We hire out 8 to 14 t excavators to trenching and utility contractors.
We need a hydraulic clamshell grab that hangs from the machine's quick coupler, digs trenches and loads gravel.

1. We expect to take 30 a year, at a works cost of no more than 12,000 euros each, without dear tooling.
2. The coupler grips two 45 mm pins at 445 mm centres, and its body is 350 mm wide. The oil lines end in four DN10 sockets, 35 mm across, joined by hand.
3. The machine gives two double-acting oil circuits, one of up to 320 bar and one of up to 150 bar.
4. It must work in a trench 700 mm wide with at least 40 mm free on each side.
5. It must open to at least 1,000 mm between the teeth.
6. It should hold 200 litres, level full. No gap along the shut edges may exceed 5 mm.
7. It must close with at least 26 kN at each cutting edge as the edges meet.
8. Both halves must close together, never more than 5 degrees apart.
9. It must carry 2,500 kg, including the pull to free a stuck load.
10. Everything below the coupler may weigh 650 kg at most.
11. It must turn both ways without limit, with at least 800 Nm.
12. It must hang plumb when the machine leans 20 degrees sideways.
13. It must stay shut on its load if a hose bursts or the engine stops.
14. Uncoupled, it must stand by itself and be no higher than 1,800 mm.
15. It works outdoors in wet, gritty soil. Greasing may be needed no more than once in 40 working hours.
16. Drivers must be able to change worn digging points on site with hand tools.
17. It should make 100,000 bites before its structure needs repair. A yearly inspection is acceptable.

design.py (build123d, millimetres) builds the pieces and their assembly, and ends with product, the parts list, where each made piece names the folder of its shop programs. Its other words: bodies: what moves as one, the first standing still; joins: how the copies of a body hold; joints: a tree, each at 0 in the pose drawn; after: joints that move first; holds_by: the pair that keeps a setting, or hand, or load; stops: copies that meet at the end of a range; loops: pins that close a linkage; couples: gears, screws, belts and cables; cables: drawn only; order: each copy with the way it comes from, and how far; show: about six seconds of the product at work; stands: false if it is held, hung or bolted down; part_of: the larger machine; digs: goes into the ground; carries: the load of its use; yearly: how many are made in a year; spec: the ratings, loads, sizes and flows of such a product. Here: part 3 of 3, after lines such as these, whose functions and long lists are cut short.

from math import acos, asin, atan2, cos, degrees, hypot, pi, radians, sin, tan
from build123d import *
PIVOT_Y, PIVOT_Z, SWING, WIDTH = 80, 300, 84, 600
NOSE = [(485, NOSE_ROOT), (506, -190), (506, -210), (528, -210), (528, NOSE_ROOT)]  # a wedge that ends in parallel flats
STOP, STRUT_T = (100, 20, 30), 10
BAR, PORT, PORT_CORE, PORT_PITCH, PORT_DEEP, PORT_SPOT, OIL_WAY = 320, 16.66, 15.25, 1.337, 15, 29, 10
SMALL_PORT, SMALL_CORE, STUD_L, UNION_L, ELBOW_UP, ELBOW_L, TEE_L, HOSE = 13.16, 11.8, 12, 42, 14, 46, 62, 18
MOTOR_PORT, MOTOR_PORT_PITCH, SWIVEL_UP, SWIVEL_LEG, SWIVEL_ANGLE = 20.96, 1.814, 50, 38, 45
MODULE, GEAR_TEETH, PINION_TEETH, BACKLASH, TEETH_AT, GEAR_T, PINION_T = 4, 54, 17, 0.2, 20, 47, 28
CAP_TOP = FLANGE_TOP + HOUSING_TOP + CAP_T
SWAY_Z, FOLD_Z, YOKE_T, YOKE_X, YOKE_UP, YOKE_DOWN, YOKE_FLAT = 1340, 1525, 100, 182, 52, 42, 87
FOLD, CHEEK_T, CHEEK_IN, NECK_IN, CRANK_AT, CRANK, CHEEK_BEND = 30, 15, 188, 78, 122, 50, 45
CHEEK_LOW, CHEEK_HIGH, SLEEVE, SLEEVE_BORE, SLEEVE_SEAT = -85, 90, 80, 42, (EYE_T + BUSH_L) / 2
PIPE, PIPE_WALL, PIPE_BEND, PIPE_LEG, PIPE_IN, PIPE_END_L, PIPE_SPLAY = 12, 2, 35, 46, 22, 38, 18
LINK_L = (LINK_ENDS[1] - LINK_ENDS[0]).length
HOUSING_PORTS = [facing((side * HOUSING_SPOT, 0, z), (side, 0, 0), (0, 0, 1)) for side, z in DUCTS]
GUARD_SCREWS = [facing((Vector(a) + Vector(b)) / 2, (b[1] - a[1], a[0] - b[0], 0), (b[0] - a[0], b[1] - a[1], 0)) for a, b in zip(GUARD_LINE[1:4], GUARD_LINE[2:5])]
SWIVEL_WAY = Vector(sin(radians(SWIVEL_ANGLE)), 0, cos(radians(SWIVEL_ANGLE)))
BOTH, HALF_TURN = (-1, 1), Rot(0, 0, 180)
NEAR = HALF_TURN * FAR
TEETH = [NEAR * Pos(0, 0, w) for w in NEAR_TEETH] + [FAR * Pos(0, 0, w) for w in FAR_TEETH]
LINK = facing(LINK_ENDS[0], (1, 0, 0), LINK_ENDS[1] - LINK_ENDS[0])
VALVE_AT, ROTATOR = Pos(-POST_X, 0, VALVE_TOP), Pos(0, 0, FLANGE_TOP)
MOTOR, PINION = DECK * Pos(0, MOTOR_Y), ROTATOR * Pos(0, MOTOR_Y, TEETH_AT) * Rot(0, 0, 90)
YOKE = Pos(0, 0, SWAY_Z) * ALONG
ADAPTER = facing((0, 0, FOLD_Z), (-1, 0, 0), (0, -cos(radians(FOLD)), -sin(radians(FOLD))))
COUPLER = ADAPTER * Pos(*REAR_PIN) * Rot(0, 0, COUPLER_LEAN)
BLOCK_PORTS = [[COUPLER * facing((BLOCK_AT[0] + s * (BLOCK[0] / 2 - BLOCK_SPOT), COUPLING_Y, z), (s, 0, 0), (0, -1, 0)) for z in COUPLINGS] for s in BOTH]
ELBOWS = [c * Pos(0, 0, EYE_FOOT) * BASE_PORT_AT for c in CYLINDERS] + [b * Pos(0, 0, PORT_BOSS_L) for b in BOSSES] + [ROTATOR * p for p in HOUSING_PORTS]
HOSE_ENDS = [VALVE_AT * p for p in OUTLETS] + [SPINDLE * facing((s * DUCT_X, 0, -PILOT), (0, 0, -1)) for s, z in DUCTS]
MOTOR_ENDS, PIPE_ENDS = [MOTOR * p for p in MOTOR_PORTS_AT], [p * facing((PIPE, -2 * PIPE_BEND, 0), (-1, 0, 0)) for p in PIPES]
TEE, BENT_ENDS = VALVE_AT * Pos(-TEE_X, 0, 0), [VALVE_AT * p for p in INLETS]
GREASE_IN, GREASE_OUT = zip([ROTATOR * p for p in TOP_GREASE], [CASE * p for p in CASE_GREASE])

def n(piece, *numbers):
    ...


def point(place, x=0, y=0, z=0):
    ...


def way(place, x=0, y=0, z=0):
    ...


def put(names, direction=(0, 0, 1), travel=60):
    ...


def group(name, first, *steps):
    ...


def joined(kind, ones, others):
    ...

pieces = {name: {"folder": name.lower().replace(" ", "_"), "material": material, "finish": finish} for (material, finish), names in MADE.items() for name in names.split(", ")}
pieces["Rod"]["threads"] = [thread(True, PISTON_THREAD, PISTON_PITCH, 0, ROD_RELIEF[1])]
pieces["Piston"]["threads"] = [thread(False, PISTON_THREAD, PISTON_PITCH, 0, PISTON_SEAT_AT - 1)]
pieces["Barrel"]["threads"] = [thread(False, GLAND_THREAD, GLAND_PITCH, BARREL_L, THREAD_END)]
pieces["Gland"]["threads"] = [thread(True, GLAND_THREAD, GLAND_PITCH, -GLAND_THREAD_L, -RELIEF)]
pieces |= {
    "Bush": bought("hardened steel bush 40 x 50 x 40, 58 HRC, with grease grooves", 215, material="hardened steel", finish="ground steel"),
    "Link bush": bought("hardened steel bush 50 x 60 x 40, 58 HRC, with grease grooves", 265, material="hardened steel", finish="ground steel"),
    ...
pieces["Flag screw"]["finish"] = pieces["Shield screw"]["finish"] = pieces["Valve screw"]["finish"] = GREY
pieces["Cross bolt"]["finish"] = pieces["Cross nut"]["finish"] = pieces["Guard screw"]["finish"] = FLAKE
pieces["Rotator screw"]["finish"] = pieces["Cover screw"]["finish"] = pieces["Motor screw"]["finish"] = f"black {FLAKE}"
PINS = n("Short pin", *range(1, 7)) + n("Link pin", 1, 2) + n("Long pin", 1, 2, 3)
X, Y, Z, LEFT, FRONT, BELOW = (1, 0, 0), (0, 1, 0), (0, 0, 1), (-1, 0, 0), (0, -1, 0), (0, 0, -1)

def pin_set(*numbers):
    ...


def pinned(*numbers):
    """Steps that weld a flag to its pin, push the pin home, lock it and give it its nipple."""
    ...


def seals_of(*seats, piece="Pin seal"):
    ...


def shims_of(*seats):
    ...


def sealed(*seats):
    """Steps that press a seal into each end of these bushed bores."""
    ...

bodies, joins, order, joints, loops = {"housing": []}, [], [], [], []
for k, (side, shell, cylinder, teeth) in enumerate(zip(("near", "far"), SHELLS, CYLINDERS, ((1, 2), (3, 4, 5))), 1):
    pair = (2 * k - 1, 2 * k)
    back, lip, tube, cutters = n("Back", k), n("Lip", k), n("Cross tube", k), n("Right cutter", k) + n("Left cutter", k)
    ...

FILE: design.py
WEBS, FEET, HEADS, CHEEKS = n("Web", 1, 2), n("Foot plate", 1, 2, 3, 4), n("Head plate", 1, 2), ["Right cheek-1", "Left cheek-1"]

bodies |= {
    "column": WEBS + FEET + HEADS + n("Head boss", 1, 2, 3, 4) + n("Stop block", 1, 2) + pin_set(1, 2, 3, 4, 9, 10) + n("Bearing cone", 1, 2) + n("Rotator screw", *range(1, 9))
    + n("Valve screw", 1, 2) + n("Test point", 1, 2, 3, 4) + n("Bent hose end", 1, 2) + n("Hose end", 1, 2, 3, 4)
    + ["Column side-1", "Valve side-1", "Flange-1", "Strut-1", "Hose shield-1", "Shield screw-1", "Shield pin-1", "Lock washer-4", "Valve block-1", "Tee-1", "Ring gear-1", "Spindle-1", "Collar shim-1", "Lock nut-1"],
    "link": ["Link-1"] + n("Link bush", 1, 2) + n("Link seal", 1, 2, 3, 4) + n("Link shim", 1, 2, 3, 4),
    "pinion": ["Pinion-1", "Motor shaft-1", "Pinion washer-1", "Pinion screw-1"],
    "hanger": ["Yoke-1", "Fold pin-1", "Cross bolt-1", "Cross nut-1", "Grease nipple-12", "Prong-1", "Bolted prong-1"] + n("Bush", 9, 10) + seals_of(9) + shims_of(9),
    "adapter": CHEEKS + ["Sleeve-1", "End plate-1", "Brace-1", "Coupling block-1"] + n("Bush", 11, 12) + seals_of(10) + shims_of(10) + n("Double elbow", 1, 2) + n("Coupler ring", 1, 2, 3, 4) + n("Coupling", 1, 2, 3, 4)
    + [name for piece in ("Horn", "Coupler pin", "Block foot", "Pipe union", "Return pipe", "Pipe hose end") for name in n(piece, 1, 2)],
}
joins += [[pin, f"Pin flag-{k}", "weld"] for k, pin in enumerate(PINS, 1)]  # all welds are MAG; their beads are left undrawn
for k, eye in enumerate(n("Pivot lug", 1, 2, 3, 4) + n("Cylinder eye", 1, 2, 3, 4) + ["Yoke-1", "Sleeve-1"], 1):
    joins += joined("press", [eye], seals_of(k))
for kind, ones, others in (
        ("weld", WEBS, FEET + HEADS + ["Column side-1", "Valve side-1", "Flange-1", "Strut-1"]), ("weld", n("Strut"), FEET[1:3]),
        ("weld", n("Flange"), HEADS + n("Head boss", 1, 2, 3, 4) + ["Column side-1", "Valve side-1"]), ("weld", WEBS[:1], n("Stop block")), ("weld", WEBS[1:], n("Stop block", 2)),
        ("weld", HEADS[:1], n("Head boss", 1, 2) + ["Valve side-1"]), ("weld", HEADS[1:], n("Head boss", 3, 4) + ["Column side-1"]), ("press", HEADS[:1], n("Shield pin")),
        ("weld", n("Deck"), n("Guard stand", 1, 2, 3) + ["Gear case-1"]), ("press", n("Gear case"), n("Dowel", 1, 2)), ("press", n("Gear cover"), ["Hub seal-1", "Pinion bush-1"]),
        ("weld", n("Guard lid"), ["Guard-1", "Rest-1"]), ("weld", n("Cap"), n("Fork lug", 1, 2) + ["Stop block-3"]),
        ("weld", n("Yoke"), ["Prong-1", "Bolted prong-1"]), ("weld", CHEEKS, n("Coupler pin", 1, 2) + ["Sleeve-1", "End plate-1", "Brace-1"]),
        ("weld", n("Coupler pin"), n("Coupler ring", 1, 3)), ("weld", n("Coupler pin", 2), n("Coupler ring", 2, 4)),
        ("weld", CHEEKS[:1], n("Coupler ring", 1, 2) + ["Horn-1"]), ("weld", CHEEKS[1:], n("Coupler ring", 3, 4) + ["Horn-2"]), ("weld", n("Block foot", 1, 2), ["Coupling block-1", "Coupler pin-2"]),
        ("glue", n("Motor shaft"), n("Pinion screw")),  # thread locker
        ("press", n("Link"), n("Link bush", 1, 2) + n("Link seal", 1, 2, 3, 4)), ("press", n("Yoke"), n("Bush", 9, 10)), ("press", n("Sleeve"), n("Bush", 11, 12)),
        ("press", n("Spindle"), ["Ring gear-1", "Bearing cone-1"]), ("press", n("Housing"), n("Bearing cup", 1, 2)),
        *[("crimp", n("Return pipe", k), n("Pipe union", k) + n("Pipe hose end", k)) for k in (1, 2)]):  # cutting rings under union nuts
    joins += joined(kind, ones, others)

AHEAD = way(COUPLER, x=-1)
order += [
    group("left head", HEADS[0], put(n("Head boss", 1, 2), X)), group("right head", HEADS[1], put(n("Head boss", 3, 4), LEFT)),
    group("column", WEBS[0], put(FEET[1:3], Y), put(FEET[::3], Y), put("Strut-1", Y, 90), put(["Column side-1", "Valve side-1"], Y), put(WEBS[1], Y), put("Flange-1"),
          put("@left head", LEFT), put("@right head", X), put("Stop block-1", FRONT), put("Stop block-2", Y)),
    group("valve", "Valve block-1", put(n("Bent hose end", 1, 2) + ["Tee-1"]), put(n("Hose end", 1, 2), X), put(n("Test point", 1, 2, 3, 4), BELOW)),
    group("link", "Link-1", put(n("Link bush", 1, 2), X), put(n("Link seal", 1, 3), LEFT), put(n("Link seal", 2, 4), X)),
    group("linked shell", "@near shell", put("@link", Y, 120), put(n("Link shim", 1, 2), BELOW, 100), *pinned(7)),
    group("deck", "Deck-1", put("Gear case-1", BELOW), put(n("Guard stand", 1, 2, 3)), put(n("Dowel", 1, 2), BELOW)),
    group("cover", "Gear cover-1", put(["Hub seal-1", "Pinion bush-1"])),
    group("cap", "Cap-1", put(n("Fork lug", 1, 2)), put("Stop block-3"), put("Cap O-ring-1", BELOW)),
    group("guard", "Guard-1", put("Guard lid-1"), put("Rest-1")),
    group("spindle", "Spindle-1", put("Ring gear-1", Z, 180), put(["Bearing cup-1", "Bearing cone-1"], Z, 150),  # cups are pressed into the housing first
          put(n("Hose end", 3, 4), BELOW)),
    group("motor", "Motor-1", put("Motor shaft-1", BELOW, 100),  # the motor comes with its shaft in
          put("Pinion-1", BELOW), put("Pinion washer-1", BELOW), put("Pinion screw-1", BELOW)),
    group("rotator", "Housing-1", *[put(seal, Z, 120) for seal in n("Rotary seal", 1, 2, 3)], put("@deck", BELOW), put(n("Deck screw", 1, 2, 3, 4), BELOW), put("@spindle", BELOW, 200),
          put("@cover", BELOW), put(n("Cover screw", *range(1, 9)), BELOW),
          put(["Bearing cup-2", "Bearing cone-2"]), put("Lock nut-1"), put("@cap"), put(n("Rotator screw", *range(9, 15))), put(["Fill plug-1", "Elbow-6"], LEFT), put("Elbow-5", X),
          *[put(name, way(at, z=1), 30) for name, at in zip(n("Grease nipple", 13, 14) + n("Relief valve", 1, 2), GREASE_IN + GREASE_OUT)],
          put("@motor", Z, 200), put(n("Motor screw", 1, 2)), put(n("Motor hose end", 1, 2), way(MOTOR_ENDS[0], z=1), 15)),
    group("hanger", "Yoke-1", put(["Prong-1", "Bolted prong-1"]), put("Bush-9", Y), put("Bush-10", FRONT), *sealed(9)),
    group("coupling block", "Coupling block-1", put(n("Block foot", 1, 2), way(COUPLER, x=1))),
    group("adapter", CHEEKS[0], put(["Sleeve-1", "End plate-1", "Brace-1"] + n("Coupler pin", 1, 2), LEFT, 100), put(CHEEKS[1], LEFT, 100), put("@coupling block", AHEAD, 40),
          put(n("Coupler ring", 1, 2), X), put(n("Coupler ring", 3, 4), LEFT), put(n("Horn", 1, 2), way(ADAPTER, y=1)), put("Bush-11", X), put("Bush-12", LEFT), *sealed(10),
          put(n("Coupling", 1, 2, 3, 4), AHEAD, 20),
          *[{"put": names, "path": [way(COUPLER, x=16), way(COUPLER, y=-200)]} for names in (n("Double elbow", 1, 2), n("Pipe union", 1, 2), n("Return pipe", 1, 2))],
          put(n("Pipe hose end", 1, 2), AHEAD, 20)),
    {"put": ["@column"]},
    put("@near cylinder", FRONT, 120), put("@far cylinder", Y, 120), put(shims_of(5), FRONT, 80), put(shims_of(7), Y, 80), *pinned(9, 10),
    put("@linked shell", FRONT, 300), put(shims_of(1, 2), BELOW, 100), put(shims_of(6), FRONT, 100), *pinned(1, 2, 5),
    put("@far shell", Y, 300), put(shims_of(3, 4) + n("Link shim", 3, 4), BELOW, 150), put(shims_of(8), Y, 100), *pinned(3, 4, 6, 8),
    put("Collar shim-1"), put("@rotator", Z, 100), *[{"put": n("Rotator screw", *four), "path": [[0, 0, -140], [x, 0, 0]]} for four, x in (((1, 2, 7, 8), 300), ((3, 4, 5, 6), -300))],
    put("@valve", LEFT, 120), put(n("Valve screw", 1, 2), LEFT, 90), *[put(name, LEFT) for name in ("Shield pin-1", "Hose shield-1", "Lock washer-4", "Shield screw-1")],
    put("@guard", FRONT, 150), *[put(f"{name}-{k}", way(at, z=1), 25) for k, at in enumerate(GUARD_SCREWS, 1) for name in ("Lock washer", "Guard screw")],
    put("@hanger", Z, 100), put(shims_of(9), X, 100), *pinned(11),
    put("@adapter", Z, 200), put(shims_of(10), Z, 100), put("Fold pin-1", LEFT, 400), put("Cross bolt-1", FRONT, 130), put("Cross nut-1", Y, 30), put("Grease nipple-12", LEFT),
]


def hose_end(body, place, leg):
    """Where a hose leaves a fitting, and its heading there."""
    return [body, point(place, *leg), way(place, *Vector(leg[0], leg[1], 0 if leg[0] or leg[1] else 1).normalized())]


def hose(start, *between, to, finish="dark grey rubber"):
    return {"d": HOSE, "finish": finish, "through": [start, *map(list, between), [*to[:2], [-v for v in to[2]]]]}


BENT, STRAIGHT, ON_PIPE, TURNED_BACK = (ELBOW_L, 0, ELBOW_UP), (0, 0, UNION_L), (0, 0, PIPE + PIPE_END_L), (ELBOW_L, 0, ELBOW_UP - ELBOW_L)
cables = [  # compact hose DN10, 350 bar, that bends to R 63; it lies free between its ends, where these points only shape it; the 320 bar hoses' burst sleeves are left undrawn
    hose(hose_end("column", TEE, (0, -TEE_L, ELBOW_UP)), ("column", (-125, -163, 777), (0.1, -0.4, -1)), to=hose_end("near barrel", ELBOWS[2], BENT)),
    hose(hose_end("column", TEE, (0, TEE_L, ELBOW_UP)), ("column", (-90, 123, 808), (0.9, 0.8, -1)), ("column", (-41, 117, 747), (0.8, -1, -0.9)),
         ("far barrel", (33, 108, 705), (1, 0.6, -0.4)), to=hose_end("far barrel", ELBOWS[3], BENT)),
    *[hose(hose_end("column", outlet, STRAIGHT), ("column", (130, 140 * s, 706), (0, s, -0.3)), (barrel, (70, 228 * s, 724), (-1, 0.3 * s, 0.7)), to=hose_end(barrel, elbow, BENT))
      for s, barrel, outlet, elbow in zip(BOTH, ("near barrel", "far barrel"), HOSE_ENDS, ELBOWS)],
    *[hose(hose_end("column", duct, STRAIGHT), to=["column", point(end, *(SWIVEL_WAY * SWIVEL_LEG + (0, 0, SWIVEL_UP))), list(SWIVEL_WAY)]) for duct, end in zip(HOSE_ENDS[2:], BENT_ENDS)],
]
for start, rise, across, end in (
        (hose_end("housing", ELBOWS[5], BENT), [((-122, 18, 1245), (0.3, 0.4, 1)), ((-85, 82, 1322), (0.3, 0.4, 1))], 48, hose_end("adapter", PIPE_ENDS[1], ON_PIPE)),
        (hose_end("housing", ELBOWS[4], BENT), [((112, 13, 1223), (-0.2, 0.5, 1)), ((76, 80, 1330), (-0.6, 0.3, 1))], -24, hose_end("adapter", PIPE_ENDS[0], ON_PIPE)),
        (hose_end("housing", MOTOR_ENDS[0], STRAIGHT), [((122, -53, 1182), (0.5, 1, 0.5)), ((122, 111, 1284), (-0.8, 0.4, 1))], 0, ["adapter", point(BLOCK_PORTS[1][1], *TURNED_BACK), AHEAD]),
        (hose_end("housing", MOTOR_ENDS[1], STRAIGHT), [((121, -49, 1219), (0.3, 1, 0.5)), ((83, 124, 1299), (-0.8, 0.3, 1))], 24, ["adapter", point(BLOCK_PORTS[1][2], *TURNED_BACK), AHEAD])):
    cables.append(hose(start, *[("housing", *at) for at in rise], ("hanger", (-across, 80, 1470), Z), ("hanger", (-across, -10, FOLD_Z + 85), FRONT),
                       *[("adapter", point(ADAPTER, x, y, z + across), way(ADAPTER, *heading)) for (x, y, z), heading in
                         (((167, 26, 18), (1, -0.3, 0.5)), ((303, -17, 96), (1, -0.4, 0.3)), ((500, -80, 25), (1, -0.2, -0.4)))], to=end, finish="black rubber"))

STOP_DROP, YOKE_DROP = SWAY_Z - CAP_TOP - STOP[2], FOLD_Z - SWAY_Z - YOKE_UP
SWAY = degrees(acos(YOKE_DOWN / hypot(STOP[0] / 2, STOP_DROP)) - atan2(STOP[0] / 2, STOP_DROP))
FOLD_OVER = 270 + FOLD - degrees(atan2(YOKE_T / 2, YOKE_DROP) + asin(CHEEK_HIGH / hypot(YOKE_T / 2, YOKE_DROP)))
product = {
    "name": "Hydraulic clamshell grab with rotator",
    "yearly": 30,
    "part_of": "excavator",
    "pieces": pieces,
    "bodies": bodies,
    "joins": joins,  # the other screws and both glands also go in with thread locker
    "joints": [
        {"name": "motor", "type": "hinge", "on": "housing", "moves": "pinion", "at": point(PINION), "axis": Z},  # its shut ports brake the turn
        {"name": "turn", "type": "hinge", "on": "housing", "moves": "column", "at": point(ROTATOR), "axis": Z},
        *joints,
        {"name": "link", "type": "hinge", "on": "near shell", "moves": "link", "at": point(LINK), "axis": X},
        {"name": "sway", "type": "hinge", "on": "housing", "moves": "hanger", "at": point(YOKE), "axis": Y, "range": [-SWAY, SWAY], "after": {"fold": 90 + FOLD}, "holds_by": "load"},
        {"name": "fold", "type": "hinge", "on": "hanger", "moves": "adapter", "at": point(ADAPTER), "axis": LEFT, "range": [0, FOLD_OVER], "holds_by": "load"},
    ],
    "loops": loops + [{"between": ["link", "far shell"], "at": point(LINK, LINK_L), "axis": X}],
    "couples": [{"follows": "turn", "drive": "motor", "ratio": -PINION_TEETH / GEAR_TEETH, "between": ["Ring gear-1", "Pinion-1"]}],
    "stops": [{"joint": joint, "at": at, "between": between} for joint, at, between in (
        ("near shell", 0, ["Near arm-1", "Stop block-1"]), ("near shell", SWING, ["Lip-1", "Lip-2"]), ("far shell", 0, ["Far arm-1", "Stop block-2"]),
        ("fold", 0, ["Brace-1", "Rest-1"]), ("fold", FOLD_OVER, ["Left cheek-1", "Yoke-1"]),
        ("sway", -SWAY, ["Yoke-1", "Stop block-3"]), ("sway", SWAY, ["Yoke-1", "Stop block-3"]))],
    "cables": cables,
    "order": order,  # plates that share a pin are welded on a setting bar; each weldment is painted before its bushes, tips and fittings go in
    "stands": False,
    "digs": bodies["near shell"] + bodies["far shell"],
    "carries": [{"on": n("Back", 1, 2), "newtons": 30000}],  # carried with the shells shut and the adapter upright
    "spec": {
        "size": [WIDTH, 1300, 1600], "grams": 590000,
        "loads": [{"in": name, "bar": BAR} for name in n("Barrel", 1, 2) + n("Housing")]
        + [{"on": "Tooth tip-1", "newtons": 33000, "way": way(NEAR, x=1), "at": point(TEETH[0], NOSE[-1][0], -PIVOT_Z)}],  # a cylinder's whole push on one tooth
        "work": [{"drive": "motor", "by": "motor", "out": "turn", "travel": 360 * PINION_TEETH / GEAR_TEETH, "newtons": 700000, "rated": 330000}],
        "flows": [{"of": "oil", "bar": BAR, "in": point(ROTATOR * port, z=-5), "out": point(outlet, z=-5), "bore": 8} for port, outlet in zip(HOUSING_PORTS, HOSE_ENDS[2:4])],
    },
    "show": [{"move": {"fold": 90 + FOLD}, "seconds": 1.2}, {"move": {"near shell": SWING}, "seconds": 1.8}, {"move": {"motor": 180 * GEAR_TEETH / PINION_TEETH}, "seconds": 1.8},
             {"move": {"near shell": 0}, "seconds": 1.4}],
}
